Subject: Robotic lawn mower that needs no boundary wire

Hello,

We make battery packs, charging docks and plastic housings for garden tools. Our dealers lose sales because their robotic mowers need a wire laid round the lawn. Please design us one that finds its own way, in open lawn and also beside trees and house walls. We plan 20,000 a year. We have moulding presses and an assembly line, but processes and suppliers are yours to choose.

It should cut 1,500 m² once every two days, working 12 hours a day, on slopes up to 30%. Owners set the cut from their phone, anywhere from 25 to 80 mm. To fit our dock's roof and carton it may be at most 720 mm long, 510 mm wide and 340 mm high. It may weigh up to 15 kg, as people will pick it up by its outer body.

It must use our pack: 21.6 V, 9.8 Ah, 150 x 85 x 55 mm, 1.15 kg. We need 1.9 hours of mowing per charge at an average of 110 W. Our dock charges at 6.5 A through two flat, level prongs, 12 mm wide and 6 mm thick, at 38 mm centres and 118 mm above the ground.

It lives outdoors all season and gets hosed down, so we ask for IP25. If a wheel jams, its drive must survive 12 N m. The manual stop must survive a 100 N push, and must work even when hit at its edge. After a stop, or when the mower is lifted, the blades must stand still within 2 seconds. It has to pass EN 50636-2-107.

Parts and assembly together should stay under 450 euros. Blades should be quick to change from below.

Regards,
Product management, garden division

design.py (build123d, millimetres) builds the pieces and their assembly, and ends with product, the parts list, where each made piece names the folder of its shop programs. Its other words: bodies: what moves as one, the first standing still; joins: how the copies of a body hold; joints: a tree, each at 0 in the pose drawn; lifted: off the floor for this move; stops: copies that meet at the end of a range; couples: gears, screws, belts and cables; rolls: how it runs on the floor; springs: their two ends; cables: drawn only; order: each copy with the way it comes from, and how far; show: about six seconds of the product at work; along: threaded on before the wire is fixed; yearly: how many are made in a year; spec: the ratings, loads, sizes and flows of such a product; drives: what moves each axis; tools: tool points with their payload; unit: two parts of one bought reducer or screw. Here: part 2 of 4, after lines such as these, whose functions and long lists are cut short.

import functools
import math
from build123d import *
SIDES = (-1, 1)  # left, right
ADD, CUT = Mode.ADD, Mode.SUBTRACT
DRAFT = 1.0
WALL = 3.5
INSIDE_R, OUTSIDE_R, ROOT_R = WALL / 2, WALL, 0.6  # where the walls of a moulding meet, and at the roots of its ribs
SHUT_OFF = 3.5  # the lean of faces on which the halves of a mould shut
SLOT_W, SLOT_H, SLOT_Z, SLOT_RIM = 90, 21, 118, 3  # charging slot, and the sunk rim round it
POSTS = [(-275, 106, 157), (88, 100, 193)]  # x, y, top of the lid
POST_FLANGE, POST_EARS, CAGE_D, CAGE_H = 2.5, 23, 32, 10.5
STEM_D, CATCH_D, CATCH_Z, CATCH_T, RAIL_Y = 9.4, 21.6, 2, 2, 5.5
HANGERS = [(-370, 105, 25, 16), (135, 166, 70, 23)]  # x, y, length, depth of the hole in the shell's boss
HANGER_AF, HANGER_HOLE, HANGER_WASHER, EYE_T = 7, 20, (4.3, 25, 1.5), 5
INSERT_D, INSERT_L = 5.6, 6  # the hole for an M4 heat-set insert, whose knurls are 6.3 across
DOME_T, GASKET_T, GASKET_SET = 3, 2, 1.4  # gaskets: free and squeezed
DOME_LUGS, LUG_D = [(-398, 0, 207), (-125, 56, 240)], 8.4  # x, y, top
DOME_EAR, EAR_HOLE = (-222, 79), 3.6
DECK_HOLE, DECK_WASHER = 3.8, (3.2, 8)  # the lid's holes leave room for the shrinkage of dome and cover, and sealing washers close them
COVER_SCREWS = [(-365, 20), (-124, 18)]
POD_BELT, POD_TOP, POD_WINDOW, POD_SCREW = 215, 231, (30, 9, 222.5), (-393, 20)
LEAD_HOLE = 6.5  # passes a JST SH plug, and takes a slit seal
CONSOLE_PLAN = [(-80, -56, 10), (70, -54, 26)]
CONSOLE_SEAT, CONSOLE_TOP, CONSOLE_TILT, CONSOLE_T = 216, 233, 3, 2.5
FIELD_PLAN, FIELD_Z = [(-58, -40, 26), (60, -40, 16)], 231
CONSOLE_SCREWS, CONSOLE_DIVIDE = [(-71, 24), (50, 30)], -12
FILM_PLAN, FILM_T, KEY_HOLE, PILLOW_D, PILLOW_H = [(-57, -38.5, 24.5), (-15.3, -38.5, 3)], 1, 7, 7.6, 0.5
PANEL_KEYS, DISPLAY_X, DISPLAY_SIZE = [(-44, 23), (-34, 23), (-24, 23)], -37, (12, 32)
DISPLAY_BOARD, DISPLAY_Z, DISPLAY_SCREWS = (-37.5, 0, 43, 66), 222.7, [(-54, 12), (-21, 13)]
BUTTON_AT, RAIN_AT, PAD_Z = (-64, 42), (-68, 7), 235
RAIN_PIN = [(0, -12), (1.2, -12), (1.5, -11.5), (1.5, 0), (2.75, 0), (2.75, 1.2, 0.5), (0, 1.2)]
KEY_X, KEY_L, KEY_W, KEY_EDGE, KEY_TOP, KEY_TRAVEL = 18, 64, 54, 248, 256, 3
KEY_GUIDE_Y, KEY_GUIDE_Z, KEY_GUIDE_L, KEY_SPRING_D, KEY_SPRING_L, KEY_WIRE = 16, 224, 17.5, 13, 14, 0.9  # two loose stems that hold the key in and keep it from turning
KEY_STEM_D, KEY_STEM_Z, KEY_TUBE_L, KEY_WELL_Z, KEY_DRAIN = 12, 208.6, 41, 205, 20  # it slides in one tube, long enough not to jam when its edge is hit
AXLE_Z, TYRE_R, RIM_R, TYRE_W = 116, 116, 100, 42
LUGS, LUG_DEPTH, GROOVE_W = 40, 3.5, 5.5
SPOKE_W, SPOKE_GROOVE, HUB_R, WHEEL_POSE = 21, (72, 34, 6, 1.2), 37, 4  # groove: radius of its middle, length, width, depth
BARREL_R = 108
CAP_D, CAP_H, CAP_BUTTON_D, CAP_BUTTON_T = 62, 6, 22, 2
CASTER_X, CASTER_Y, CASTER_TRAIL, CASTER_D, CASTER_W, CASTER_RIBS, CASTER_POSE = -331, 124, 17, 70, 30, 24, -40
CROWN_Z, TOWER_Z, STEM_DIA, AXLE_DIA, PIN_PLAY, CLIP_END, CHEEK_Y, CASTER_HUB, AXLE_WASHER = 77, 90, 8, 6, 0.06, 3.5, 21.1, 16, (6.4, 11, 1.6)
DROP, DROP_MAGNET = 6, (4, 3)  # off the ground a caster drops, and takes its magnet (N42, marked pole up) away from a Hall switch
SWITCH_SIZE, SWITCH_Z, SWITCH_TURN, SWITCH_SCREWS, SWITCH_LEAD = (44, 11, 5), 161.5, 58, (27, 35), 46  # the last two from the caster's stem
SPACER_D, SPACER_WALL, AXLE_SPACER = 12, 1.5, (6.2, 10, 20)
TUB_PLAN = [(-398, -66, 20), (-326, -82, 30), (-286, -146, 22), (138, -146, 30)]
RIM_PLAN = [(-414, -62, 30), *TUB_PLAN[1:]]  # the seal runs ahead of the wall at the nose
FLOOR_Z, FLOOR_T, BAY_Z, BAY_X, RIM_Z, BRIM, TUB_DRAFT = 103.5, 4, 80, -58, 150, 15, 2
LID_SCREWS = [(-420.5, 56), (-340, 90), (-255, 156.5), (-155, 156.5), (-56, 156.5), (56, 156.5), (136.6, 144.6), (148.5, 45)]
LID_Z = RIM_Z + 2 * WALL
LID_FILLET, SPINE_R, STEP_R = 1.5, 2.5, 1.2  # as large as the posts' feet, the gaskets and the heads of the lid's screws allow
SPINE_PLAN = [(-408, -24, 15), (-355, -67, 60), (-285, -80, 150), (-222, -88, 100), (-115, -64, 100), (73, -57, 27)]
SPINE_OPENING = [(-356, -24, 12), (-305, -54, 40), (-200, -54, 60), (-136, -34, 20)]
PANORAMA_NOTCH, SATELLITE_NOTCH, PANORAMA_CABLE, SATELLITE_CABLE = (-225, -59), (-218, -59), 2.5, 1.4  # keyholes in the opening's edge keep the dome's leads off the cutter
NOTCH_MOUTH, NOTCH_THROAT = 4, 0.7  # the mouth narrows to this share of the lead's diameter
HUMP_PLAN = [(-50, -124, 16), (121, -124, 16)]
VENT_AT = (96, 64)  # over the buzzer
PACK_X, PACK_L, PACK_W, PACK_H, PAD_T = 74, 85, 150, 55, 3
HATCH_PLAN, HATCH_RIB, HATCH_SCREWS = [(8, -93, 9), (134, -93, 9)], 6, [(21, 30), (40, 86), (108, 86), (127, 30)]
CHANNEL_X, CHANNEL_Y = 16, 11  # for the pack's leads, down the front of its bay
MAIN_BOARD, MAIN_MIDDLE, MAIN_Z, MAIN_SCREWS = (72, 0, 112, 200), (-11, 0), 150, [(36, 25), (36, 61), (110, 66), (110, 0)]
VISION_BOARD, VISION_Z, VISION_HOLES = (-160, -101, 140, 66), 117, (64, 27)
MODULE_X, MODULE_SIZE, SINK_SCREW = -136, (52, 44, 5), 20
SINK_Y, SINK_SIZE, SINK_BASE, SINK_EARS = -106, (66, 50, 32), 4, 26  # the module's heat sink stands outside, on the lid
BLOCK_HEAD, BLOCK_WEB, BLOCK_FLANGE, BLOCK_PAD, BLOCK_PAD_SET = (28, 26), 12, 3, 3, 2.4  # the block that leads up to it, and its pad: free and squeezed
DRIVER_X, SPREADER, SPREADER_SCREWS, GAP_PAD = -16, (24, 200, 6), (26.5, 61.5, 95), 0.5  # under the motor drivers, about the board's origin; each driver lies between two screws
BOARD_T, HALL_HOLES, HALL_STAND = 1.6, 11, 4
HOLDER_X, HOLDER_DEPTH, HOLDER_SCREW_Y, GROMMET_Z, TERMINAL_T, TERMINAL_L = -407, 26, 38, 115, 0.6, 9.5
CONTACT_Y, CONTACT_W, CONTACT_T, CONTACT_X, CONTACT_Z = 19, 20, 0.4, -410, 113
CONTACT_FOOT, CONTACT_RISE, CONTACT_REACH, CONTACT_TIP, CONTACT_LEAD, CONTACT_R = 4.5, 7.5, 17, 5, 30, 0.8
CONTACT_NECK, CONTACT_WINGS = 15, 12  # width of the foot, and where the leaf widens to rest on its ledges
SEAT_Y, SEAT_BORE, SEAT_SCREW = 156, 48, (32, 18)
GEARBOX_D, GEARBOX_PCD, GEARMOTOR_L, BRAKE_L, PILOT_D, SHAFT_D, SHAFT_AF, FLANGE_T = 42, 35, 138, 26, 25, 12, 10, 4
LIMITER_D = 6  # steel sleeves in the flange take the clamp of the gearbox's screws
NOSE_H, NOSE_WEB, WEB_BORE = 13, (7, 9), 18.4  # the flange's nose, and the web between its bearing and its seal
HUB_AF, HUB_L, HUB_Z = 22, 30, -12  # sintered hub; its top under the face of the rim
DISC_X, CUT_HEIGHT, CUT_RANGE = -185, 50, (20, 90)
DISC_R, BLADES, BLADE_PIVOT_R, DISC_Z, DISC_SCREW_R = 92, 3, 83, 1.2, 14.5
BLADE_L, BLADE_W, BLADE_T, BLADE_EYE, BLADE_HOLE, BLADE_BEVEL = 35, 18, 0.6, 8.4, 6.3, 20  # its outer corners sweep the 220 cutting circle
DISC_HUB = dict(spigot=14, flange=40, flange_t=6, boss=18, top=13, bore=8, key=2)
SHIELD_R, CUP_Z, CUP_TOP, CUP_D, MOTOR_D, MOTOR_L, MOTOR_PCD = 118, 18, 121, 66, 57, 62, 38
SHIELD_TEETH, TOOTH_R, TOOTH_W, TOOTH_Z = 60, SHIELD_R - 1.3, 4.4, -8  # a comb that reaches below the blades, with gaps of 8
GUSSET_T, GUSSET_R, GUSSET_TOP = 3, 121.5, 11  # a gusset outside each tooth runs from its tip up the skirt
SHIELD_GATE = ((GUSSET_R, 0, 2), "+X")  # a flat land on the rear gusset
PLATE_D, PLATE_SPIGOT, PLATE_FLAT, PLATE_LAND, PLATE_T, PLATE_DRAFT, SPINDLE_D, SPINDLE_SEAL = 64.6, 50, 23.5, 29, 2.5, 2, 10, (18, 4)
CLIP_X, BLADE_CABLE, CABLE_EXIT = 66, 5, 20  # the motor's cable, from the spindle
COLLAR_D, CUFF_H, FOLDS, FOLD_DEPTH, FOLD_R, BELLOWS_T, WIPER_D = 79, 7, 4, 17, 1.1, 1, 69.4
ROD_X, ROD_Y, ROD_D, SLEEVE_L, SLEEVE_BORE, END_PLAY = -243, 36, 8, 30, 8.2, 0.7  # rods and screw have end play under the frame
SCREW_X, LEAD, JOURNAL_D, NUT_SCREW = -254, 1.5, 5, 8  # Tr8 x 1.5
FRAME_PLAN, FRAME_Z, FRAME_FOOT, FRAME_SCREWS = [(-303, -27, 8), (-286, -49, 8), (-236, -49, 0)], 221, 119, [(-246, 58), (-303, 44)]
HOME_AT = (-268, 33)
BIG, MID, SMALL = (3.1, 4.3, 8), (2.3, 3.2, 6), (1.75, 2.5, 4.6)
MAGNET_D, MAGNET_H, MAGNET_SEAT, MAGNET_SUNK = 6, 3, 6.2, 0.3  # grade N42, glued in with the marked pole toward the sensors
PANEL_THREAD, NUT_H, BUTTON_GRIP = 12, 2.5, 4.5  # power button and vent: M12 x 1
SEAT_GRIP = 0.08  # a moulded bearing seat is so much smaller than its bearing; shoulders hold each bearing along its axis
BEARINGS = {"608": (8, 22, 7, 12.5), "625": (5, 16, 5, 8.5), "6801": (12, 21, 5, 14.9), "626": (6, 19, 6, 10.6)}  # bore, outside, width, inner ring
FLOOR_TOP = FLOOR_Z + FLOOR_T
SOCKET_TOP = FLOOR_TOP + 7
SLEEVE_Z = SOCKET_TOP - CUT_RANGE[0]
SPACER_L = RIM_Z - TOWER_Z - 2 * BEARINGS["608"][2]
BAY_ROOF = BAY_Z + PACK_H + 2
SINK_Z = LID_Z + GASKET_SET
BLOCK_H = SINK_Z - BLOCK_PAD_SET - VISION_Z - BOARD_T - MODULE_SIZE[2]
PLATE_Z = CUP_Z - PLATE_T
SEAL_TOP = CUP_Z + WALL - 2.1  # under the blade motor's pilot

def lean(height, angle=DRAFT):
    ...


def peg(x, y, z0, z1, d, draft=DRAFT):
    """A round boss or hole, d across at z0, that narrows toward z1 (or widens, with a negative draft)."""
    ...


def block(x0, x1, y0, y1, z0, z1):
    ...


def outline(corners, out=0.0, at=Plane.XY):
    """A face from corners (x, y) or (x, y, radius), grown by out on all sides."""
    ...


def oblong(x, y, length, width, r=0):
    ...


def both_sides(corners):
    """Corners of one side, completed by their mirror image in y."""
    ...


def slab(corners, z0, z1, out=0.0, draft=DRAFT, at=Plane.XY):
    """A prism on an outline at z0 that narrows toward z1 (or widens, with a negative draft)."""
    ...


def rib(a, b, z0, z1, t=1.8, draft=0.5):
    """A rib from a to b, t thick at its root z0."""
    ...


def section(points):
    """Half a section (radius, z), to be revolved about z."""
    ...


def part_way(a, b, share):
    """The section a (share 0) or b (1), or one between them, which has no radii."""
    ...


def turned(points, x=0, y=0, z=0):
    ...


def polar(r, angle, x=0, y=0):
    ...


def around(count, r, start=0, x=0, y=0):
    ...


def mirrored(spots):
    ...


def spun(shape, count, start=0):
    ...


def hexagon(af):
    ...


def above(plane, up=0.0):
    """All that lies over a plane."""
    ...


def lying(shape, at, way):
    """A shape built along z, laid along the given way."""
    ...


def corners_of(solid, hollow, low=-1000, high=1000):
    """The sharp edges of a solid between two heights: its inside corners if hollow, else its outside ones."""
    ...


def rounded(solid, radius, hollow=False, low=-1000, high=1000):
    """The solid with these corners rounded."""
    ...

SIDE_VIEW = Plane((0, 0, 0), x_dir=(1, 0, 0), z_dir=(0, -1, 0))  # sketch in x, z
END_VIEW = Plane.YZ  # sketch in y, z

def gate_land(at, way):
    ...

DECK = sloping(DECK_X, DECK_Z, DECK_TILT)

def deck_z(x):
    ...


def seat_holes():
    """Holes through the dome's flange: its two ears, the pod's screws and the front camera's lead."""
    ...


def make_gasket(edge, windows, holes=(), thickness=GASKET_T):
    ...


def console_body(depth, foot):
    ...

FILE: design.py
@functools.cache
def make_console():
    foot, ceiling = CONSOLE_SEAT + GASKET_SET, FIELD_Z - CONSOLE_T
    guides, pins = mirrored([(KEY_X, KEY_GUIDE_Y)]), mirrored([RAIN_AT])
    with BuildPart() as console:
        add(console_body(0, foot))
        add(console_body(CONSOLE_T, foot - 1), mode=CUT)
        within = console_body(CONSOLE_T / 2, CONSOLE_SEAT - 1)
        add(rib((CONSOLE_DIVIDE, -60), (CONSOLE_DIVIDE, 60), 245, foot, 2.4) & within)
        fillet(corners_of(console.part, hollow=True, low=foot + 1), ROOT_R)
        add([peg(x, y, CONSOLE_SEAT, 245, MID[2], -0.5) & within for x, y in mirrored(CONSOLE_SCREWS)])
        add([peg(x, y, ceiling + 1, z, 10.8, 0.5) for x, y in guides for z in (KEY_GUIDE_Z, KEY_GUIDE_Z + KEY_GUIDE_L)] + [peg(x, y, ceiling + 1, DISPLAY_Z, SMALL[2] + 0.2) for x, y in mirrored(DISPLAY_SCREWS)])
        add([peg(KEY_X, 0, ceiling + 1, z, KEY_STEM_D + 4.6, 0.5) for z in (KEY_STEM_Z, KEY_STEM_Z + KEY_TUBE_L)])
        add([peg(KEY_X, 0, KEY_STEM_Z, KEY_STEM_Z + KEY_TUBE_L, KEY_STEM_D + 0.3, -0.5), *(peg(KEY_X + s * KEY_DRAIN, 0, ceiling, FIELD_Z, 6, 0) for s in SIDES)], mode=CUT)
        add([peg(*BUTTON_AT, PAD_Z - BUTTON_GRIP, PAD_Z, 15.6, 0), *(peg(x, y, PAD_Z, PAD_Z - 7, 7, 0.5) for x, y in pins)])
        add([peg(x, y, CONSOLE_SEAT, ceiling, MID[0], 0.5) for x, y in mirrored(CONSOLE_SCREWS)] + [peg(x, y, DISPLAY_Z, ceiling + 1, SMALL[0], 0.5) for x, y in mirrored(DISPLAY_SCREWS)], mode=CUT)
        add([peg(x, y, KEY_GUIDE_Z, KEY_GUIDE_Z + KEY_GUIDE_L, 7.4, -0.5) for x, y in guides] + [peg(*BUTTON_AT, PAD_Z, PAD_Z - 6, PANEL_THREAD + 0.2, 0), *(peg(x, y, PAD_Z, PAD_Z - 7, 2.92, 0) for x, y in pins)], mode=CUT)
        add([slab(oblong(DISPLAY_X, 0, *DISPLAY_SIZE, 1), ceiling, FIELD_Z, draft=0), *(slab(oblong(x, y, KEY_HOLE, KEY_HOLE, 1), ceiling, FIELD_Z, draft=0) for x, y in mirrored(PANEL_KEYS))], mode=CUT)
    return console.part


def console_gasket_cuts():
    """One frame round the dry compartment of the display."""
    (front, y, r), rear = CONSOLE_PLAN[0], CONSOLE_DIVIDE
    return both_sides([(front - 1, y - 1, r + 1), (rear + 3, y - 1, 1)]), both_sides([(front + 4.5, y + 5, r - 4), (rear - 3, y + 5, 2)])


def make_console_gasket():
    edge, window = console_gasket_cuts()
    return make_gasket(edge, [window])


def pillows(up):
    """The room under the raised keys, up to the film's back (0) or its face."""
    r = PILLOW_D / 2 + up / 3
    return [turned([(0, -1), (r + PILLOW_H, -1), (r + PILLOW_H, up), (r, up + PILLOW_H, 0.6), (0, up + PILLOW_H)], x, y) for x, y in mirrored(PANEL_KEYS)]


def make_keypad_film():
    """Each key is a soft pillow, into which the switch's plunger reaches within 0.3."""
    with BuildPart() as film:
        extrude(outline(both_sides(FILM_PLAN)), FILM_T, dir=(0, 0, 1))
        add([pillow & above(Plane.XY) for pillow in pillows(FILM_T)])
        add(pillows(0), mode=CUT)
    return film.part


def key_body(depth, foot):
    levels = [(foot, 0, 14), (KEY_EDGE - 2 - depth / 3, 0.9, 13), (KEY_EDGE + 0.6 - depth * 0.8, 3, 12)]
    rims = [outline(oblong(KEY_X, 0, KEY_L - 2 * (back + depth * (0.6 if back > 1 else 1)), KEY_W - 2 * (back + depth * (0.6 if back > 1 else 1)), r - depth), at=Plane.XY.offset(z)) for z, back, r in levels]
    crown = outline(oblong(KEY_X, 0, 32 - depth, 24 - depth, 11 - depth / 2), at=Plane.XY.offset(KEY_TOP - depth))
    return Solid.make_loft([f.outer_wire() for f in (*rims, crown)], ruled=True)


@functools.cache
def make_stop_key():
    foot, guides = FIELD_Z + KEY_TRAVEL, mirrored([(KEY_X, KEY_GUIDE_Y)])
    with BuildPart() as key:
        add(key_body(0, foot))
        add(key_body(2.4, foot - 1), mode=CUT)
        within = key_body(1.2, foot) + block(KEY_X - 20, KEY_X + 20, -22, 22, KEY_STEM_Z, foot + 1)
        stems = [peg(x, y, KEY_GUIDE_Z, KEY_TOP, 6.6, -0.5) + rib((x - KEY_SPRING_D / 2 - 1, y), (x + KEY_SPRING_D / 2 + 1, y), KEY_TOP, FIELD_Z + KEY_SPRING_L) for x, y in guides]
        cross = [rib(polar(KEY_STEM_D, a, KEY_X), polar(-KEY_STEM_D, a, KEY_X), KEY_TOP, KEY_STEM_Z, 1.9, 0.5) & peg(KEY_X, 0, KEY_STEM_Z, KEY_TOP, KEY_STEM_D, -0.5) for a in (0, 90)]
        add([shape & within for shape in (*stems, *cross, peg(KEY_X, 0, KEY_STEM_Z, KEY_TOP, MAGNET_SEAT + 2.2, -0.5))])
        add([peg(x, y, KEY_GUIDE_Z, KEY_EDGE + 1, MID[0], 0.5) for x, y in guides] + [peg(KEY_X, 0, KEY_STEM_Z, KEY_STEM_Z + MAGNET_SUNK + MAGNET_H, MAGNET_SEAT, 0), peg(KEY_X, 0, KEY_STEM_Z, KEY_TOP - 3.4, 5, 0.5)], mode=CUT)
        add(slab(oblong(KEY_X, 0, 21, 14, 6.5), KEY_TOP + 0.1, KEY_TOP - 1, draft=20), mode=CUT)  # finger dish
    return key.part


def make_key_spring():
    return make_ring(KEY_SPRING_D - 2 * KEY_WIRE, KEY_SPRING_D, KEY_SPRING_L)


def make_rain_pin():
    with BuildPart() as pin:
        revolve(section(RAIN_PIN))
    return pin.part


# ---------------------------------------------------------------- Chassis
def tub_body(depth, top):
    """The tub's outside (depth 0), or what lies depth inside it."""
    under_nose = [(-450, BAY_Z - 20), (BAY_X + 8, BAY_Z - 20), (BAY_X - 2, FLOOR_Z, 3), (-450, FLOOR_Z)]
    with BuildPart() as body:
        add(slab(both_sides(TUB_PLAN), top, BAY_Z + depth, lean(top - RIM_Z + WALL, TUB_DRAFT) - depth, TUB_DRAFT))
        add(slab(under_nose, -200, 200, depth * FLOOR_T / WALL, 0, SIDE_VIEW), mode=CUT)
    return body.part


def bay_plan(play):
    """Round the pack and the channel in which its leads follow it out."""
    front, rear, side = PACK_X - PACK_L / 2 - play, PACK_X + PACK_L / 2 + play, -PACK_W / 2 - play
    return both_sides([(CHANNEL_X + 0.7 - play, 0.7 - CHANNEL_Y - play, 3), (front, 0.7 - CHANNEL_Y - play, 0), (front, side, 5), (rear, side, 5)])


def pack_bay(depth, foot):
    """The battery's bay, open below."""
    return rounded(slab(bay_plan(0.7), BAY_ROOF + depth, foot, depth, -DRAFT), INSIDE_R + depth / 2, low=BAY_ROOF - 1)


def pack_slot():
    """The way from the bay to the main board."""
    return slab(oblong(CHANNEL_X + 10, 0, 36, 2 * CHANNEL_Y - 2, 3), BAY_ROOF + WALL + 1, BAY_ROOF - 13, draft=SHUT_OFF)


def seat_bore(side):
    return lying(peg(0, 0, SEAT_Y, SEAT_Y - 18, SEAT_BORE + 0.2, 0.5), (0, 0, AXLE_Z), (0, side, 0))


def nose_hole():
    return lying(peg(0, 0, TUB_PLAN[0][0] - 3, TUB_PLAN[0][0] + 8, 10, 0), (0, 0, GROMMET_Z), (1, 0, 0))


def seat_radius(bearing):
    return (BEARINGS[bearing][1] - SEAT_GRIP) / 2


def motor_seats():
    return [(a * SEAT_SCREW[0], AXLE_Z + b * SEAT_SCREW[1]) for a in SIDES for b in SIDES]


def vision_screws():
    return [c[:2] for c in oblong(*VISION_BOARD[:2], 2 * VISION_HOLES[0], 2 * VISION_HOLES[1])]


def caster_bracket(side):
    return [(x, side * y, r) for x, y, r in ((CASTER_X - 22, 92, 0), (CASTER_X - 22, CASTER_Y + 20, 20), (CASTER_X + 50, CASTER_Y + 26, 0), (CASTER_X + 12, 88, 0))]


@functools.cache
def make_tub():
    plan, roof, wall_y, nose = both_sides(RIM_PLAN), BAY_ROOF + WALL, -TUB_PLAN[-1][1] - 2.5, TUB_PLAN[0][0] + 2.5
    casters, rods, seat, lift_seat = mirrored([(CASTER_X, CASTER_Y)]), mirrored([(ROD_X, ROD_Y)]), seat_radius("608"), seat_radius("625")
    with BuildPart() as tub:
        add(rounded(tub_body(0, RIM_Z - 1), OUTSIDE_R, high=FLOOR_TOP))
        # brim with the fillet at its root, caster brackets and their towers
        add(slab(both_sides(TUB_PLAN), RIM_Z - 1, RIM_Z - WALL - 0.1, 2 * INSIDE_R))
        fillet(corners_of(tub.part, hollow=True, low=RIM_Z - 2 * WALL), INSIDE_R)
        add([slab(plan, RIM_Z, RIM_Z - WALL + 0.2, BRIM), Solid.make_loft([outline(plan, BRIM - 0.05, Plane.XY.offset(RIM_Z - WALL + 0.2)).outer_wire(), outline(both_sides(TUB_PLAN), -1, Plane.XY.offset(RIM_Z - WALL - 0.2)).outer_wire()], True)])
        add([rounded(slab(caster_bracket(s), RIM_Z, RIM_Z - WALL) + peg(CASTER_X, s * CASTER_Y, RIM_Z - 1, TOWER_Z, 28, 0.5), INSIDE_R, hollow=True, high=RIM_Z - WALL + 0.1) for s in SIDES])
        add([rib((CASTER_X + dx / 4, s * (CASTER_Y + dy / 4)), (CASTER_X + dx, s * (CASTER_Y + dy)), RIM_Z - 1, FLOOR_Z + 2, 2.6) for s in SIDES for dx, dy in ((40, 2), (14, -38))])
        add([slab(oblong(x, s * (y - 12), 36, 54, 17), RIM_Z, RIM_Z - EYE_T) for x, y, *_ in HANGERS for s in SIDES])  # eyes for the shell's hangers
        add([peg(x, y, RIM_Z, RIM_Z - EYE_T, HANGER_HOLE, -DRAFT) for x, y, *_ in mirrored(HANGERS)], mode=CUT)
        add([peg(x, y, RIM_Z - 1, RIM_Z - 14, BIG[2] + 0.2) for x, y in mirrored(LID_SCREWS)])
        # seats of the wheel drives and of the contact holder
        for s in SIDES:
            add([lying(peg(0, 0, SEAT_Y, wall_y, SEAT_BORE + 8, -DRAFT), (0, 0, AXLE_Z), (0, s, 0)), *(lying(peg(0, 0, SEAT_Y, wall_y, BIG[2], -DRAFT), (x, 0, z), (0, s, 0)) for x, z in motor_seats())])
            add([SIDE_VIEW * rib((x * 0.73, AXLE_Z + (z - AXLE_Z) * 0.73), (x, z), -s * wall_y, -s * (SEAT_Y - 1), 2.2) for x, z in motor_seats()])
            add(lying(peg(0, 0, HOLDER_X, nose, BIG[2], -DRAFT), (0, s * HOLDER_SCREW_Y, SLOT_Z), (1, 0, 0)))
        # the room round the battery's bay; then floor ribs, the collar of the cutter and bosses
        add(rounded(tub_body(WALL, RIM_Z + 1) - pack_bay(WALL, BAY_Z + 1), INSIDE_R, high=FLOOR_TOP + 1), mode=CUT)
        add([rib(polar(COLLAR_D / 2 + 16, a, DISC_X), polar(reach, a, DISC_X), FLOOR_TOP - 1, FLOOR_TOP + 5, 2) for a, reach in ((0, 122), (35, 149), (-35, 149), (70, 140), (-70, 140), (105, 136), (-105, 136))])
        fillet(tub.edges(Select.NEW), ROOT_R)
        add([rib((-388, y), (-318, y), FLOOR_TOP - 1, FLOOR_TOP + 5, 2) for y in (-22, 22)] + [rib((BAY_X + 10, y), (PACK_X - PACK_L / 2 - 3, y), BAY_Z + 2, BAY_Z + 11, 2) for y in (-105, -60, 60, 105)])
        fillet(tub.edges(Select.NEW), ROOT_R)
        add([peg(DISC_X, 0, FLOOR_Z + 1, FLOOR_TOP + CUFF_H, COLLAR_D, 0), peg(SCREW_X, 0, FLOOR_Z + 1, SOCKET_TOP, 21.4), *(peg(x, y, FLOOR_Z + 1, SOCKET_TOP, ROD_D + 5.4) for x, y in rods)])
        fillet(tub.edges(Select.NEW), ROOT_R)
        blind = [(x, y, FLOOR_TOP, FRAME_FOOT, BIG) for x, y in mirrored(FRAME_SCREWS)] + [(x, y, FLOOR_TOP, VISION_Z, MID) for x, y in vision_screws()] + [(x, y, roof, MAIN_Z, MID) for x, y in mirrored(MAIN_SCREWS)]
        add([peg(x, y, foot - 1, top, size[2] + 0.4) for x, y, foot, top, size in blind] + [peg(x, y, BAY_Z + 1, BAY_Z + 13, BIG[2] + 0.4) for x, y in mirrored(HATCH_SCREWS)])
        add(peg(MODULE_X, SINK_Y, FLOOR_TOP - 1, VISION_Z, 5))  # bears the vision board under its heat block
        add([pack_bay(0, BAY_Z - 1), peg(DISC_X, 0, FLOOR_Z, FLOOR_TOP + CUFF_H, COLLAR_D - 5, 0.5), pack_slot(), nose_hole()], mode=CUT)
        add([peg(x, y, top, foot - 1.5, size[0], 0.5) for x, y, foot, top, size in blind] + [peg(x, y, BAY_Z, BAY_Z + 11, BIG[0], 0.5) for x, y in mirrored(HATCH_SCREWS)] + [peg(x, y, RIM_Z, RIM_Z - 12, BIG[0], 0.5) for x, y in mirrored(LID_SCREWS)], mode=CUT)
        add([peg(x, y, SOCKET_TOP, FLOOR_TOP, ROD_D - 0.05, 0) for x, y in rods] + [turned([(0, FLOOR_TOP), (6.8, FLOOR_TOP), (6.8, SOCKET_TOP - 5), (lift_seat, SOCKET_TOP - 5), (lift_seat, SOCKET_TOP - 0.4), (8.4, SOCKET_TOP), (0, SOCKET_TOP)], SCREW_X)], mode=CUT)
        # two 608 bearings in each tower
        add([turned([(0, TOWER_Z), (11.4, TOWER_Z), (seat, TOWER_Z + 0.4), (seat, TOWER_Z + 7), (9.8, TOWER_Z + 7), (10.2, RIM_Z - 7), (seat, RIM_Z - 7), (seat, RIM_Z - 0.4), (11.4, RIM_Z), (0, RIM_Z)], x, y) for x, y in casters], mode=CUT)
        for s in SIDES:
            add([seat_bore(s), *(lying(peg(0, 0, SEAT_Y, wall_y + 0.6, BIG[0], 0.5), (x, 0, z), (0, s, 0)) for x, z in motor_seats())], mode=CUT)
            add(lying(peg(0, 0, HOLDER_X, nose, BIG[0], 0.5), (0, s * HOLDER_SCREW_Y, SLOT_Z), (1, 0, 0)), mode=CUT)
    return tub.part


def lid_body(depth, foot):
    """The lid's deck, hump and spine (depth 0), or what lies depth inside them."""
    with BuildPart() as spine:
        add(slab(both_sides(SPINE_PLAN), CONSOLE_SEAT - depth, foot + 0.5, 0.6 - depth, -1.5))
        add([above(DECK, -depth), slab(oblong(KEY_X, 0, KEY_STEM_D + 9, 200), KEY_WELL_Z - depth, CONSOLE_SEAT + 1, depth, -2)], mode=CUT)  # the gutter under the stop key drains to both sides
    with BuildPart() as body:
        add([slab(both_sides(RIM_PLAN), foot, LID_Z - depth, 5.6 - depth, 2), slab(both_sides(HUMP_PLAN), POSTS[1][2] - depth, foot + 0.5, -depth, -2), spine.part])
    return body.part


def hall_places():
    """The Hall boards under the lid, face down: at each post and under the stop key."""
    spots = [(x, y, z, 90) for x, y, z in mirrored(POSTS)] + [(KEY_X, 0, KEY_WELL_Z, 90)]
    return [Location((x, y, z - WALL - HALL_STAND)) * Rot(0, 0, turn) * Rot(180, 0, 0) for x, y, z, turn in spots]


def hall_screws(place):
    return [place * Pos(s * HALL_HOLES, 0, BOARD_T) for s in SIDES]


def deck_screws():
    """Screws that go up through the sloping seat: dome, inner cover and pod."""
    return [(x, y, deck_z(x) - WALL - 1) for x, y in mirrored([*(lug[:2] for lug in DOME_LUGS), *COVER_SCREWS, POD_SCREW])]


def switch_spots(reach):
    """Along each drop switch, which reaches from the lid out over its caster's stem."""
    return mirrored([polar(reach, -SWITCH_TURN, CASTER_X, CASTER_Y)])


def sink_screws():
    return around(2, SINK_EARS, 0, MODULE_X, SINK_Y)


def sink_window():
    return oblong(MODULE_X, SINK_Y, BLOCK_HEAD[0] + 6, BLOCK_HEAD[1] + 6, 3)


def lead_notch(x, y, d):
    """A hole in the deck that grips a lead, and the tapered mouth through which the lead is pressed into it."""
    edge, low, high = SPINE_OPENING[1][1], deck_z(x) - WALL - 1, deck_z(x) + 1
    mouth = [(x + s * width / 2, reach) for s in SIDES for width, reach in ((NOTCH_THROAT * d, y), (NOTCH_MOUTH, edge))[::s]]
    return [peg(x, y, low, high, d, 0), slab(mouth, low, high, draft=0)]

@functools.cache
def make_lid():
    plan = both_sides(RIM_PLAN)
    feet = [(x + s * POST_EARS, y, z) for x, y, z in mirrored(POSTS) for s in SIDES] + [(x, y, deck_z(x) - 1) for x, y in mirrored([DOME_EAR])]
    halls = [tuple((place * Pos(s * HALL_HOLES, 0, 0)).position) for place in hall_places() for s in SIDES]
    with BuildPart() as lid:
        add([lid_body(0, RIM_Z + 1), slab(plan, RIM_Z, RIM_Z + WALL, BRIM)])
        fillet(corners_of(lid.part, hollow=True, high=LID_Z - 1), STEP_R)
        fillet(corners_of(lid.part, hollow=True), LID_FILLET)
        fillet(corners_of(lid.part, hollow=False, low=LID_Z + 1), SPINE_R)
        room = rounded(lid_body(WALL, RIM_Z - 1), OUTSIDE_R, hollow=True)
        add(rounded(room, LID_FILLET, low=RIM_Z), mode=CUT)
        lip = slab(plan, RIM_Z + WALL + 1, RIM_Z - 3, -WALL - 0.3) - slab(plan, RIM_Z + WALL + 1, RIM_Z - 3, -WALL - 2.3, -DRAFT)  # locates the lid and backs the seal
        add(lip - block(-450, RIM_PLAN[1][0] + 20, -150, 150, RIM_Z - 4, RIM_Z + 0.3))
        add([rib((x, s * 93), (x, s * 141), LID_Z - 1, RIM_Z - 2, 2) for x in (-205, -100) for s in SIDES])
        add([rib((x - 12, y + s * RAIL_Y), (x + 12, y + s * RAIL_Y), z - 1, z + CATCH_Z, 2) for x, y, z in mirrored(POSTS) for s in SIDES])  # rails under the posts' catches
        switches = [spot for reach in SWITCH_SCREWS for spot in switch_spots(reach)]
        add([peg(x, y, RIM_Z + WALL + 0.5, SWITCH_Z, SMALL[2] + 0.2) for x, y in switches] + [peg(x, y, LID_Z - 1, z, MID[2] + 0.2) for x, y in sink_screws() for z in (SINK_Z, SINK_Z - 12)])
        add([peg(x, y, SWITCH_Z, SWITCH_Z - 5.5, SMALL[0], 0.5) for x, y in switches] + [peg(x, y, SINK_Z, SINK_Z - 10.4, MID[0], 0.5) for x, y in sink_screws()], mode=CUT)
        add([slab(sink_window(), LID_Z, LID_Z - WALL, draft=0), *(peg(x, y, LID_Z, LID_Z - WALL, LEAD_HOLE, 0) for x, y in switch_spots(SWITCH_LEAD))], mode=CUT)
        add([peg(x, y, z - 1.2, z - 13, MID[2] + 0.4) for x, y, z in feet] + [peg(x, y, z + HALL_STAND + 1, z, SMALL[2] + 0.2) for x, y, z in halls] + [peg(x, y, z + 2, z, DECK_WASHER[1] + 0.4, 0) for x, y, z in deck_screws()])
        add([peg(x, y, z + 2, z - 11.5, MID[0], 0.5) for x, y, z in feet] + [peg(x, y, z, z + HALL_STAND + 1.6, SMALL[0], 0.5) for x, y, z in halls] + [peg(x, y, z, z + 6, DECK_HOLE, 0) for x, y, z in deck_screws()], mode=CUT)
        add([peg(x, y, RIM_Z, RIM_Z + WALL, BIG[1], 0) for x, y in mirrored(LID_SCREWS)] + [peg(x, y, CONSOLE_SEAT, CONSOLE_SEAT - WALL, MID[1], 0) for x, y in mirrored(CONSOLE_SCREWS)], mode=CUT)
        lead_x, lead_y, lead_d = seat_holes()[-1]
        add([slab(both_sides(SPINE_OPENING), 175, 215, draft=0), slab(oblong(DISC_X + CLIP_X - 10, 0, 42, 20, 6), 175, 215, draft=0), slab(oblong(DISPLAY_X - 8, 0, 36, 44, 6), CONSOLE_SEAT, CONSOLE_SEAT - WALL, draft=0), peg(lead_x, lead_y, 175, 190, lead_d, 0), peg(*VENT_AT, POSTS[1][2], POSTS[1][2] - WALL, PANEL_THREAD + 0.2, 0)], mode=CUT)
        add([*lead_notch(*PANORAMA_NOTCH, PANORAMA_CABLE), *lead_notch(*SATELLITE_NOTCH, SATELLITE_CABLE)], mode=CUT)
    return lid.part


def make_lid_seal():
    """Silicone of 30 Shore A, stretched round the lid's lip, and squeezed by a fifth on the top of the tub's wall."""
    with BuildPart() as seal:
        add(slab(both_sides(RIM_PLAN), 0, WALL + 0.9, 0, 0))
        add(slab(both_sides(RIM_PLAN), 0, WALL + 0.9, -WALL - 0.5, 0), mode=CUT)
    return seal.part


def hatch_plan():
    return both_sides(HATCH_PLAN)


def make_battery_hatch():
    top = BAY_Z - GASKET_SET
    foot, (front, side, _), (rear, _, _) = top - WALL - HATCH_RIB, *HATCH_PLAN
    with BuildPart() as hatch:
        add(slab(hatch_plan(), top, top - WALL))
        add(slab(hatch_plan(), top - 1, foot, -0.2) - slab(hatch_plan(), top - 1, foot, -2.2, -DRAFT))
        add([rib((PACK_X - 36, y), (PACK_X + 36, y), top - 1, BAY_Z, 2.2) for y in (-60, -20, 20, 60)])
        add([rib((PACK_X + dx, side + 1), (PACK_X + dx, -side - 1), top - 1, foot, 2) for dx in (-20, 20)] + [rib((front + 1, y), (rear - 1, y), top - 1, foot, 2) for y in (-60, -20, 20, 60)])
        add([peg(x, y, top, BAY_Z, BIG[2], 0) for x, y in mirrored(HATCH_SCREWS)])  # stops that set the gasket's squeeze
        add([peg(x, y, BAY_Z, top - WALL, BIG[1], 0) for x, y in mirrored(HATCH_SCREWS)], mode=CUT)
    return hatch.part


def hatch_gasket_cuts():
    return hatch_plan(), bay_plan(2), [(x, y, BIG[2] + 0.5) for x, y in mirrored(HATCH_SCREWS)]


def make_hatch_gasket():
    edge, window, holes = hatch_gasket_cuts()
    return make_gasket(edge, [window], holes)


def pack_pad_plan():
    return oblong(PACK_X + 6, 0, 50, 120, 6)


def make_pack_pad():
    return make_gasket(pack_pad_plan(), [], thickness=PAD_T)


def holder_body(depth, mouth):
    body = slab(oblong(0, SLOT_Z, SLOT_W + 8, SLOT_H + 8, 6), HOLDER_X - depth, mouth, -depth, -DRAFT, END_VIEW)
    return body.fillet(OUTSIDE_R - depth, body.faces().sort_by(Axis.X)[-1].edges())


def make_contact_holder():
    mouth = HOLDER_X - HOLDER_DEPTH
    with BuildPart() as holder:
        add(holder_body(0, mouth))
        add(holder_body(2.4, mouth - 1), mode=CUT)
        add([END_VIEW * peg(s * CONTACT_Y, CONTACT_Z, HOLDER_X - 1, x, MID[2] + 0.6) for s in SIDES for x in (CONTACT_X, CONTACT_X + 10)])
        cheeks = [(CONTACT_Y - CONTACT_W / 2 - 1.4, CONTACT_Z + 4), (CONTACT_Y + CONTACT_W / 2 + 1.4, SLOT_Z - SLOT_H / 2 - 3)]
        add([END_VIEW * rib((s * y, z), (s * y, SLOT_Z + SLOT_H / 2 + 3), HOLDER_X - 1, mouth + 4, 2) for y, z in cheeks for s in SIDES])
        fillet(holder.edges(Select.NEW), ROOT_R)
        add(slab(oblong(0, CONTACT_Z, 14, 7, 2), HOLDER_X, CONTACT_X, 0, 0, END_VIEW), mode=CUT)  # passes the leads with their ring terminals
        ledge_z, ledges = CONTACT_Z + CONTACT_RISE - CONTACT_T - 0.85, [(s * CONTACT_Y + k * (CONTACT_NECK / 2 + 0.7), s * CONTACT_Y + k * (CONTACT_W / 2 + 1.4)) for s in SIDES for k in SIDES]
        add([END_VIEW * rib((a, ledge_z), (b, ledge_z), HOLDER_X - 1, CONTACT_X - CONTACT_WINGS - 3, 2) for a, b in ledges])
        add([END_VIEW * peg(y, z, CONTACT_X + 10, CONTACT_X, d, 0) for y, z, d in [*((s * CONTACT_Y, CONTACT_Z, MID[0]) for s in SIDES), *((s * HOLDER_SCREW_Y, SLOT_Z, BIG[1]) for s in SIDES)]], mode=CUT)
    return holder.part


def make_contact():
    """A preloaded leaf that the dock's prong lifts off its ledges. The foot lies on z = 0 with its screw at the origin."""
    t, rise, reach = CONTACT_T, CONTACT_RISE, CONTACT_REACH
    knee, tip = (rise, reach), polar(CONTACT_TIP, 90 - CONTACT_LEAD, rise, reach)
    normal, mitre = polar(t, 180 - CONTACT_LEAD), t * math.tan(math.radians(CONTACT_LEAD / 2))
    side = [(-CONTACT_FOOT, 0), (rise, 0, CONTACT_R + t), (*knee, CONTACT_R), tip, (tip[0] + normal[0], tip[1] + normal[1]), (rise - t, reach + mitre, CONTACT_R + t), (rise - t, t, CONTACT_R), (-CONTACT_FOOT, t)]
    with BuildPart() as contact:
        extrude(section(side), CONTACT_W / 2, both=True)
        add([peg(0, 0, 0, t, MID[1], 0), *(block(-CONTACT_FOOT, rise, s * CONTACT_NECK / 2, s * CONTACT_W, 0, CONTACT_WINGS) for s in SIDES)], mode=CUT)
    return contact.part


def sink_section():
    """Extruded fins across y, with a lane in the middle for the screws."""
    (_, width, height), fins = SINK_SIZE, [s * (5 + 6.3 * k) for s in SIDES for k in range(4)]
    teeth = [p for y in sorted(fins, reverse=True) for p in ((y + 1, SINK_BASE), (y + 0.7, height), (y - 0.7, height), (y - 1, SINK_BASE))]
    return [(-width / 2, 0), (width / 2, 0), (width / 2, SINK_BASE), *teeth, (-width / 2, SINK_BASE)]


def make_heat_sink():
    with BuildPart() as sink:
        extrude(outline(sink_section(), at=END_VIEW), SINK_SIZE[0] / 2, both=True)
        add([peg(x, y, 0, SINK_BASE, MID[1], 0) for x, y in around(2, SINK_EARS)], mode=CUT)
    return sink.part


def sink_gasket_cuts():
    return oblong(MODULE_X, SINK_Y, SINK_SIZE[0] + 2, SINK_SIZE[1], 2), sink_window(), [(x, y, MID[2] + 0.8) for x, y in sink_screws()]


def make_sink_gasket():
    edge, window, holes = sink_gasket_cuts()
    return make_gasket(edge, [window], holes)


def block_section():
    """An I across x: its foot is screwed on the vision module, over paste, and its head bears on the heat sink through a soft pad."""
    foot, web, head, t = MODULE_SIZE[0] / 2, BLOCK_WEB / 2, BLOCK_HEAD[0] / 2, BLOCK_FLANGE
    half = [(foot, 0), (foot, t), (web + 2, t), (web, t + 2), (web, BLOCK_H - t - 2), (web + 2, BLOCK_H - t), (head, BLOCK_H - t), (head, BLOCK_H)]
    return half + [(-x, z) for x, z in half[::-1]]


def block_holes():
    return around(2, SINK_SCREW, 0, 0, VISION_BOARD[1] - SINK_Y)


def make_heat_block():
    with BuildPart() as heat_block:
        extrude(section(block_section()), BLOCK_HEAD[1] / 2, both=True)
        add([peg(x, y, 0, BLOCK_FLANGE, 3.4, 0) for x, y in block_holes()], mode=CUT)
    return heat_block.part


def make_block_pad():
    return make_gasket(oblong(0, 0, *BLOCK_HEAD), [], thickness=BLOCK_PAD)


def spreader_screws():
    return mirrored([(DRIVER_X, y) for y in SPREADER_SCREWS])


def spreader_holes():
    return [(0, y) for _, y in spreader_screws()]


def make_heat_spreader():
    """Under the motor drivers, on a gap pad."""
    with BuildPart() as spreader:
        Box(*SPREADER, align=(Align.CENTER, Align.CENTER, Align.MIN))
        with Locations(*spreader_holes()):
            Hole(1.5)
    return spreader.part


def make_gap_pad():
    return make_gasket(oblong(0, 0, *SPREADER[:2]), [], [(x, y, 3.4) for x, y in spreader_holes()], GAP_PAD)


def make_board(length, width, holes, hole_d, centre=(0, 0)):
    with BuildPart() as board:
        extrude(outline(oblong(*centre, length, width, 2)), BOARD_T)
        with Locations(*holes):
            Hole(hole_d / 2)
    return board.part


def board_sizes(name):
    """Length, width, holes, their diameter, and the middle of each board about its own origin."""
    about = lambda spots, board: [(x - board[0], y - board[1]) for x, y in spots]
    return {"main": (*MAIN_BOARD[2:], about(mirrored(MAIN_SCREWS), MAIN_BOARD) + spreader_screws(), 3.2, MAIN_MIDDLE),
            "vision": (*VISION_BOARD[2:], about(vision_screws(), VISION_BOARD), 3.2, (0, 0)),
            "display": (*DISPLAY_BOARD[2:], about(mirrored(DISPLAY_SCREWS), DISPLAY_BOARD), 2.4, (0, 0)),
            "hall": (2 * HALL_HOLES + 7, 19, around(2, HALL_HOLES), 2.4, (0, 3.5))}[name]


def make_main_board():
    return make_board(*board_sizes("main"))


def make_vision_board():
    return make_board(*board_sizes("vision"))


def make_display_board():
    return make_board(*board_sizes("display"))


def make_hall_board():
    return make_board(*board_sizes("hall"))


# ---------------------------------------------------------------- Wheel drives and casters
def ring_groove(z):
    """For a 50 x 2 O-ring, which it squeezes by a quarter."""
    return turned([(24.7, 0), (27.4, 0), (27.4, 1.5), (24.7, 1.5)], z=z)


@functools.cache
def make_motor_flange():
    """z = 0 lies on the tub's seat and on the gearbox; a 6801 bearing and a 12 x 20 x 4 lip seal sit in the nose.
    The seal goes in last, from outside: until then a sleeve reaches the inner ring, against which the shaft is drawn in by its M6 thread."""
    ears = [(x, z - AXLE_Z) for x, z in motor_seats()]
    with BuildPart() as flange:
        add(slab(oblong(0, 0, 2 * SEAT_SCREW[0] + 13, SEAT_BORE + 11, 12), 0, FLANGE_T))
        add([peg(0, 0, 1, NOSE_H, 26.8), turned([(GEARBOX_D / 2 + 0.3, 0), (SEAT_BORE / 2 - 0.1, 0), (SEAT_BORE / 2 - 0.15, -2.5), (SEAT_BORE / 2 - 0.6, -3), (GEARBOX_D / 2 + 0.8, -3)])])
        add([rib(polar(12.5, a), polar(reach, a), 3, 9, 2) for a, reach in ((0, 36), (90, 28), (180, 36), (270, 28))])
        revolve(section([(0, 0), (PILOT_D / 2 + 0.1, 0), (PILOT_D / 2 + 0.05, 2), (10.9, 2), (seat_radius("6801"), 2.4), (seat_radius("6801"), NOSE_WEB[0]), (WEB_BORE / 2, NOSE_WEB[0]), (WEB_BORE / 2, NOSE_WEB[1]),
                         (9.96, NOSE_WEB[1]), (10.02, NOSE_H - 0.4), (10.4, NOSE_H), (0, NOSE_H)]), mode=CUT)
        add(ring_groove(0), mode=CUT)
        add([peg(x, y, 0, FLANGE_T, BIG[1], 0) for x, y in ears] + [peg(x, y, 0, FLANGE_T, LIMITER_D - 0.06, 0) for x, y in around(4, GEARBOX_PCD / 2, 45)], mode=CUT)
    return flange.part


def make_wheel_hub():
    with BuildPart() as hub:
        extrude(outline([(*c, 1) for c in hexagon(HUB_AF - 0.2)]), HUB_L)
        extrude(outline(hexagon(SHAFT_AF + 0.1)), HUB_L, mode=CUT)
    return hub.part


def spoke(depth):
    """A raised bar from the hub to the rim, hollow from behind."""
    return slab([(HUB_R - 3 + depth, -SPOKE_W / 2 + 1), (RIM_R - 4 - depth, -SPOKE_W / 2), (RIM_R - 4 - depth, SPOKE_W / 2), (HUB_R - 3 + depth, SPOKE_W / 2 - 1)], -1.2 - depth, -12 - depth, -depth - 2, -20)


def spoke_groove(depth):
    middle, length, width, deep = SPOKE_GROOVE
    return slab(oblong(middle, 0, length, width - 1, 2), -1.2 - deep - depth, 0, depth, -20)


def wheel_section(share):
    """The wheel's face (0), its back (1) or a surface between, from the centre to the inner edge of the barrel."""
    face = [(0, HUB_Z + 3.2), (24, HUB_Z + 3.2, 1.5), (25, 0), (HUB_R - 1, 0), (HUB_R + 0.5, -4.5, 1.5), (RIM_R - 8, -8, 1.5), (RIM_R - 6.6, 0), (RIM_R, 0),
            (RIM_R + 0.1, -3), (RIM_R + 1.1, -4), (BARREL_R - 0.7, -4), (BARREL_R, -TYRE_W)]
    back = [(0, HUB_Z), (26.4, HUB_Z, 3), (27.4, -2.6, 1.3), (HUB_R - 3, -2.6, 1.3), (HUB_R - 1.5, -7.9, 3), (RIM_R - 5.4, -11.6, 3), (RIM_R - 4.2, -2.6, 0.8), (RIM_R - 2.5, -2.6, 0.8),
            (RIM_R - 2.3, -7, 2), (RIM_R + 0.5, -7), (BARREL_R - 4.2, -7, INSIDE_R), (BARREL_R - 3.4, -TYRE_W)]
    return part_way(face, back, share)


def behind_wheel(share):
    """The room behind that surface."""
    points = wheel_section(share)
    return turned([*points, (0, -TYRE_W)])


def arc_piece(inner, outer, width, z0, z1):
    """A short length of a ring, about +x."""
    return (peg(0, 0, z0, z1, 2 * outer, 0) - peg(0, 0, z0, z1, 2 * inner, 0)) & block(0, 2 * outer, -width / 2, width / 2, z0, z1)


@functools.cache
def make_wheel():
    """z = 0 is the face of the rim."""
    r = CAP_D / 2
    with BuildPart() as wheel:
        revolve(section(wheel_section(0) + wheel_section(1)[::-1]))
        add(spun(spoke(0) - behind_wheel(0.5), 4))
        add(spun(spoke(2.6) & peg(0, 0, 0, -20, 2 * RIM_R - 17, 0) - peg(0, 0, 0, -20, 2 * HUB_R + 3, 0) - spoke_groove(2), 4) + spun(spoke_groove(0), 4), mode=CUT)
        add([slab([(*c, 3) for c in hexagon(HUB_AF + 6.4)], HUB_Z + 1, HUB_Z - 25, draft=0.5), *spun(rib((13, 0), (BARREL_R - 1.5, 0), 1, -30, 2.4) & behind_wheel(0.6), 8, 22.5)])
        fillet(wheel.edges(Select.NEW), ROOT_R)
        add([slab(hexagon(HUB_AF), HUB_Z, HUB_Z - 25, draft=-0.5), peg(0, 0, 0, HUB_Z, 6.6, 0)], mode=CUT)
        add(spun(arc_piece(r + 0.3, r + 2.1, 8, -2, -10), 4, 45))  # catches for the cap's hooks
        add(spun(arc_piece(r - 2.6, r + 0.3, 9, 0, -3), 4, 45), mode=CUT)
    return wheel.part


def tread_grooves():
    """Two staggered rows; the outer one runs over the shoulder."""
    root, middle = TYRE_R - LUG_DEPTH, -TYRE_W / 2
    outer, inner = (slab(oblong(root + 4, 0, 8, GROOVE_W), middle, face, draft=-2) for face in (1, -TYRE_W - 1))
    return spun(outer + slab(oblong(root, 0, 10, GROOVE_W + 1.6), -2.4, 1, draft=-10), LUGS, 180 / LUGS) + spun(inner, LUGS)


@functools.cache
def make_tyre():
    """TPE, moulded over the wheel's barrel."""
    root, middle = TYRE_R - LUG_DEPTH, -TYRE_W / 2
    with BuildPart() as tyre:
        revolve(section([(RIM_R + 0.02, -0.8), (root - 3, -0.8, 6), (TYRE_R - 0.8, -4.5, 4), (TYRE_R, middle), (TYRE_R - 0.8, -TYRE_W + 2.5), (root - 1, -TYRE_W), *wheel_section(0)[:-5:-1]]))
        add(tread_grooves(), mode=CUT)
    return tyre.part


def hook_lane(inner, tip):
    """The room of one of the cap's hooks, outward from the radius inner and down to the level tip."""
    return slab(oblong(inner + 6, 0, 12, 8), 2, tip, draft=SHUT_OFF)


@functools.cache
def make_hub_cap():
    """Its hooks have ramps both ways, and let go at a pull of about 45 N."""
    r = CAP_D / 2
    hook = turned([(r - 1.6, 1), (r - 0.2, 1), (r, 0), (r + 0.15, -9.9), (r + 0.85, -10.6), (r + 0.85, -11), (r - 0.2, -13), (r - 1.3, -13)]) & hook_lane(r - 6, -14)
    with BuildPart() as cap:
        revolve(section([(0, CAP_H - 1), (CAP_BUTTON_D / 2 + 0.1, CAP_H - 1), (CAP_BUTTON_D / 2 + 0.2, CAP_H + 0.4), (r - 0.2, CAP_H - 0.6, 2.4), (r, 0), (r - 2, 0), (r - 2.2, CAP_H - 2.7), (0, CAP_H - 2.7)]))
        add(spun(hook, 4, 45))
    return cap.part


def make_cap_button():
    return make_ring(0, CAP_BUTTON_D, CAP_BUTTON_T)


@functools.cache
def make_caster_fork():
    """z = 0 is the ground under the stem."""
    axle, boss = CASTER_D / 2, 9
    cheek = [(-14, CROWN_Z + 1), (CASTER_TRAIL - boss * 0.6, axle - boss, 9), (CASTER_TRAIL + boss, axle - boss, 8), (CASTER_TRAIL + boss + 2, CROWN_Z + 1)]
    with BuildPart() as fork:
        add(slab([(-16, -CHEEK_Y - 0.6, 3), (CASTER_TRAIL + 13, -CHEEK_Y - 0.6, 3), (CASTER_TRAIL + 13, CHEEK_Y + 0.6, 3), (-16, CHEEK_Y + 0.6, 3)], CROWN_Z + 4, CROWN_Z))
        for s in SIDES:
            blade = rib((-30, s * (CHEEK_Y - 1.6)), (40, s * (CHEEK_Y - 1.6)), CROWN_Z + 1, axle - boss, 4.1, 0.55)
            add(blade & slab(cheek, -30, 30, 0, 0, SIDE_VIEW))
        add([turned([(0, CROWN_Z), (7.8, CROWN_Z), (7.5, TOWER_Z - 1.5), (5.8, TOWER_Z - 1.5), (5.8, TOWER_Z), (0, TOWER_Z)]), *(rib((6, s * 3), (24, s * 14), CROWN_Z + 3, CROWN_Z + 9, 2.2) for s in SIDES)])
        add([peg(0, 0, CROWN_Z, TOWER_Z, STEM_DIA - PIN_PLAY - 0.08, 0), lying(peg(0, 0, -30, 30, AXLE_DIA + 0.1, 0), (CASTER_TRAIL, 0, axle), (0, 1, 0))], mode=CUT)
    return fork.part


def clip_pin(d, head_d, head_h, grip, groove_d, groove_w, pocket=None):
    """Half the section of a headed pin with a groove for an E-clip, and a pocket (d, depth) in its tip; the head bears on z = 0."""
    r, end = (d - PIN_PLAY) / 2, grip + CLIP_END
    tip = [(pocket[0] / 2, end), (pocket[0] / 2, end - pocket[1]), (0, end - pocket[1])] if pocket else [(0, end)]
    return [(0, -head_h), (head_d / 2, -head_h, 0.5), (head_d / 2, 0), (r, 0), (r, grip), (groove_d / 2, grip), (groove_d / 2, grip + groove_w), (r, grip + groove_w), (r, end - 0.6), (r - 0.6, end), *tip]


STEM = (STEM_DIA, 12, 2.5, RIM_Z - CROWN_Z + DROP, 7, 0.95, (DROP_MAGNET[0] + 0.1, DROP_MAGNET[1] + MAGNET_SUNK))
AXLE = (AXLE_DIA, 10, 2, 2 * CHEEK_Y + 0.7, 5, 0.75)


def make_caster_stem():
    with BuildPart() as stem:
        revolve(section(clip_pin(*STEM)))
    return stem.part


def make_swivel_spacer():
    """Between the inner rings of a caster's two bearings."""
    return make_ring(SPACER_D - 2 * SPACER_WALL, SPACER_D, SPACER_L)


def make_caster_axle():
    with BuildPart() as axle:
        revolve(section(clip_pin(*AXLE)))
    return axle.part


@functools.cache
def make_caster_wheel():
    """It runs on two sealed 626 bearings; a web centres the spacer between them."""
    r, half, seat, floor = CASTER_D / 2, CASTER_W / 2, seat_radius("626"), CASTER_HUB - BEARINGS["626"][2]
    side = [(5.4, 0), (5.45, 1), (8, 1), (8.2, floor), (seat, floor), (seat, CASTER_HUB - 0.4), (seat + 0.4, CASTER_HUB), (11.7, CASTER_HUB), (12, 1.5), (r - 5.2, 1.5), (r - 4.9, half), (r - 2.6, half), (r - 1.6, 0)]
    with BuildPart() as wheel:
        revolve(section(side + [(x, -z) for x, z in side[-2:0:-1]]))
        lug, web = slab(oblong(r - 1.8, 0, 3.6, 4.4), 0, half - 1, draft=2), rib((11, 0), (r - 4.4, 0), 0, half - 2, 2)
        add(spun(lug + lug.mirror(Plane.XY), CASTER_RIBS) + spun(web + web.mirror(Plane.XY), 6))
    return wheel.part


# ---------------------------------------------------------------- Cutter: z = 0 is the underside of the blades, on the spindle
@functools.cache
def make_disc():
    top = DISC_Z + WALL
    with BuildPart() as disc:
        revolve(section([(DISC_HUB["spigot"] / 2 + 0.05, DISC_Z), (DISC_R, DISC_Z), (DISC_R - 0.2, top + 3), (DISC_R - 2.2, top + 3), (DISC_R - 2.4, top), (DISC_HUB["spigot"] / 2 + 0.05, top)]))
        add(spun(rib((DISC_HUB["flange"] / 2 + 2, 0), (DISC_R - 1, 0), top - 1, top + 3, 2), 4 * BLADES) + [peg(x, y, top - 1, top + 4, 11) for x, y in around(BLADES, BLADE_PIVOT_R)])
        add([peg(x, y, DISC_Z, top + 4, INSERT_D, 0) for x, y in around(BLADES, BLADE_PIVOT_R)] + [peg(x, y, DISC_Z, top, 4.5, 0) for x, y in around(3, DISC_SCREW_R, 60)], mode=CUT)
    return disc.part


def make_disc_hub():
    h, seat = DISC_HUB, DISC_Z + WALL
    with BuildPart() as hub:
        revolve(section([(h["bore"] / 2 + 0.01, DISC_Z), (h["spigot"] / 2 - 0.4, DISC_Z), (h["spigot"] / 2, DISC_Z + 0.4), (h["spigot"] / 2, seat), (h["flange"] / 2, seat), (h["flange"] / 2, seat + h["flange_t"]),
                         (h["boss"] / 2, seat + h["flange_t"], 0.4), (h["boss"] / 2, h["top"] - 0.4), (h["boss"] / 2 - 0.4, h["top"]), (h["bore"] / 2 + 0.01, h["top"])]))
        add(block(0, h["bore"] / 2 + h["key"] / 2, -h["key"] / 2, h["key"] / 2, 0, h["top"]), mode=CUT)  # DIN 6885 keyway
        with Locations(*around(3, DISC_SCREW_R, 60)):
            Hole(2)
    return hub.part


def make_blade():
    """Both long edges are bevelled, as the disc runs either way. The origin is its pivot."""
    half, bevel = BLADE_W / 2, BLADE_T / math.tan(math.radians(BLADE_BEVEL))
    with BuildPart() as blade:
        extrude(outline([(-half, 0), (half, 0), (half - bevel, BLADE_T), (bevel - half, BLADE_T)], at=END_VIEW.offset(-BLADE_EYE)), BLADE_L, dir=(1, 0, 0))
        Hole(BLADE_HOLE / 2)
    return blade.part


def shield_section(share):
    under = [(PLATE_LAND + 0.2, PLATE_Z), (PLATE_D / 2 + 0.6, PLATE_Z, 0.7), (PLATE_D / 2 + 1.3, 10, 3), (SHIELD_R - 5.5, 10, 1.3), (SHIELD_R - 2.5, 2)]
    over = [(PLATE_LAND + 0.2, CUP_Z), (PLATE_D / 2 + 2.8, CUP_Z, 2), (PLATE_D / 2 + 3.8, 12.5, 1.3), (SHIELD_R - 3.6, 12.5, 3.8), (SHIELD_R, 2)]
    return part_way(under, over, share)


def tooth_gusset():
    """Backs its tooth against a stone or root that passes under the bumper."""
    with BuildPart() as gusset:
        add([rib((SHIELD_R - 5, 0), (GUSSET_R + 1, 0), 2, z, GUSSET_T, 1) for z in (TOOTH_Z, GUSSET_TOP)])
        extrude(section([(TOOTH_R, TOOTH_Z), (GUSSET_R, 1.5), (GUSSET_R, 3), (SHIELD_R - 4, GUSSET_TOP), (TOOTH_R, 2)]), GUSSET_T, both=True, mode=Mode.INTERSECT)
    return gusset.part


@functools.cache
def make_shield():
    """Its comb lets grass in, and keeps fingers and toes from the blades' tips at every height."""
    with BuildPart() as shield:
        revolve(section(shield_section(0) + shield_section(1)[::-1]))
        add(spun(slab(oblong(TOOTH_R, 0, 2.3, TOOTH_W, 0.6), 2, TOOTH_Z, draft=1.5) + tooth_gusset(), SHIELD_TEETH))
        add(gate_land(*SHIELD_GATE))
    return shield.part


def plate_flat(play):
    """On the plate's spigot; it takes the motor's torque."""
    return slab(oblong(PLATE_FLAT + 5, 0, 10, 30), CUP_Z, CUP_Z + WALL + 1, -play, -PLATE_DRAFT)


def make_motor_plate():
    """Screwed metal to metal on the motor's face, it holds the cup's floor and the shield between them, carries the spindle's seal, and sheds the motor's heat in the disc's draught."""
    seat, face, r, spigot, pilot, low = SPINDLE_SEAL[0] / 2, CUP_Z + WALL, PLATE_D / 2, PLATE_SPIGOT / 2, PILOT_D / 2 + 0.05, PLATE_Z - PLATE_T
    with BuildPart() as plate:
        revolve(section([(seat + 0.4, PLATE_Z), (24.4, PLATE_Z, 0.8), (24.8, low), (r, low), (r, PLATE_Z), (PLATE_LAND, PLATE_Z), (PLATE_LAND - 0.1, CUP_Z), (spigot + 2.8, CUP_Z),
                         (spigot + 2.7, CUP_Z - 1.5, 0.5), (spigot + lean(1.5, PLATE_DRAFT), CUP_Z - 1.5, 0.5), (spigot - lean(WALL, PLATE_DRAFT), face),  # the groove for a 50 x 2 O-ring
                         (pilot + 0.1, face), (pilot, SEAL_TOP), (seat, SEAL_TOP), (seat, PLATE_Z + 0.4)]))
        add([plate_flat(0), *(peg(x, y, PLATE_Z, face, 4.5, -PLATE_DRAFT) for x, y in around(4, MOTOR_PCD / 2, 45))], mode=CUT)
    return plate.part


def cup_room(depth):
    return rounded(peg(0, 0, CUP_Z + WALL - depth, CUP_TOP + 5, CUP_D - 5 + 2 * depth, -DRAFT), INSIDE_R, high=CUP_TOP)

@functools.cache
def make_motor_cup():
    """Holds the blade motor; its arm rides on two rods and carries the lift's nut."""
    rod, nut, under = ROD_X - DISC_X, SCREW_X - DISC_X, CUP_TOP - WALL
    magnet, stop = (HOME_AT[0] - DISC_X, HOME_AT[1]), FRAME_Z - 2 - CUT_RANGE[1]
    arm = [(-10, -40, 0), (-10, 40, 0), (rod - 2, ROD_Y + 8.5, 6), (magnet[0] - 6, magnet[1] + 6, 6), (magnet[0] - 6, magnet[1] - 7, 3), (nut - 13, 13, 6), (nut - 13, -13, 6), (rod - 9, -ROD_Y - 8.5, 6)]
    with BuildPart() as cup:
        add([peg(0, 0, CUP_Z, CUP_TOP, CUP_D, -DRAFT), peg(0, 0, CUP_TOP, under, COLLAR_D + 5), slab(arm, CUP_TOP, under)])
        add(peg(0, 0, under + 1, under - CUFF_H, COLLAR_D, 0) - peg(0, 0, under + 1, under - CUFF_H, COLLAR_D - 4.6, -DRAFT))
        fillet(corners_of(cup.part, hollow=True, high=under + 1), ROOT_R)
        add([peg(rod, s * ROD_Y, CUP_TOP, z, ROD_D + 5.6, 0.5) for s in SIDES for z in (SLEEVE_Z, SLEEVE_Z + SLEEVE_L)] + [peg(nut, s * NUT_SCREW, under + 1, under - 8, MID[2] - 0.4) for s in SIDES])
        add([rib((rod, s * ROD_Y), (nut, s * NUT_SCREW), under + 1, under - 8, 2.2) for s in SIDES] + [rib((rod + 2, s * (ROD_Y - 2)), polar(CUP_D / 2 + 1, s * 150), CUP_TOP - 1, CUP_TOP + 3, 2.2) for s in SIDES])
        fillet(corners_of(cup.part, hollow=True, low=under - 0.1, high=CUP_TOP + 0.1), ROOT_R)
        add(peg(*magnet, under, stop, MAGNET_D + 3.6, 0.5))
        add(slab(oblong(CLIP_X - 14, 0, 40, 14, 4), CUP_TOP, under))  # an ear, into which the motor's cable is pushed from the side
        add([cup_room(0), peg(0, 0, CUP_Z, CUP_Z + WALL, PLATE_SPIGOT + 0.2, PLATE_DRAFT) - plate_flat(0.1), peg(CLIP_X, 0, under, CUP_TOP, BLADE_CABLE + 0.1, 0), block(CLIP_X - 2, CLIP_X + 2, 0, 8, under, CUP_TOP)], mode=CUT)
        add([peg(rod, s * ROD_Y, SLEEVE_Z, SLEEVE_Z + SLEEVE_L, SLEEVE_BORE, 0) for s in SIDES] + [peg(nut, 0, under - 9, CUP_TOP, 10.6, 0.5), *(peg(nut, s * NUT_SCREW, under - 8, CUP_TOP, MID[0] + 0.1, 0.5) for s in SIDES)], mode=CUT)
        add([peg(*magnet, stop, stop - MAGNET_SUNK - MAGNET_H, MAGNET_SEAT, 0), peg(*magnet, stop, under, 4.6, 0)], mode=CUT)
    return cup.part
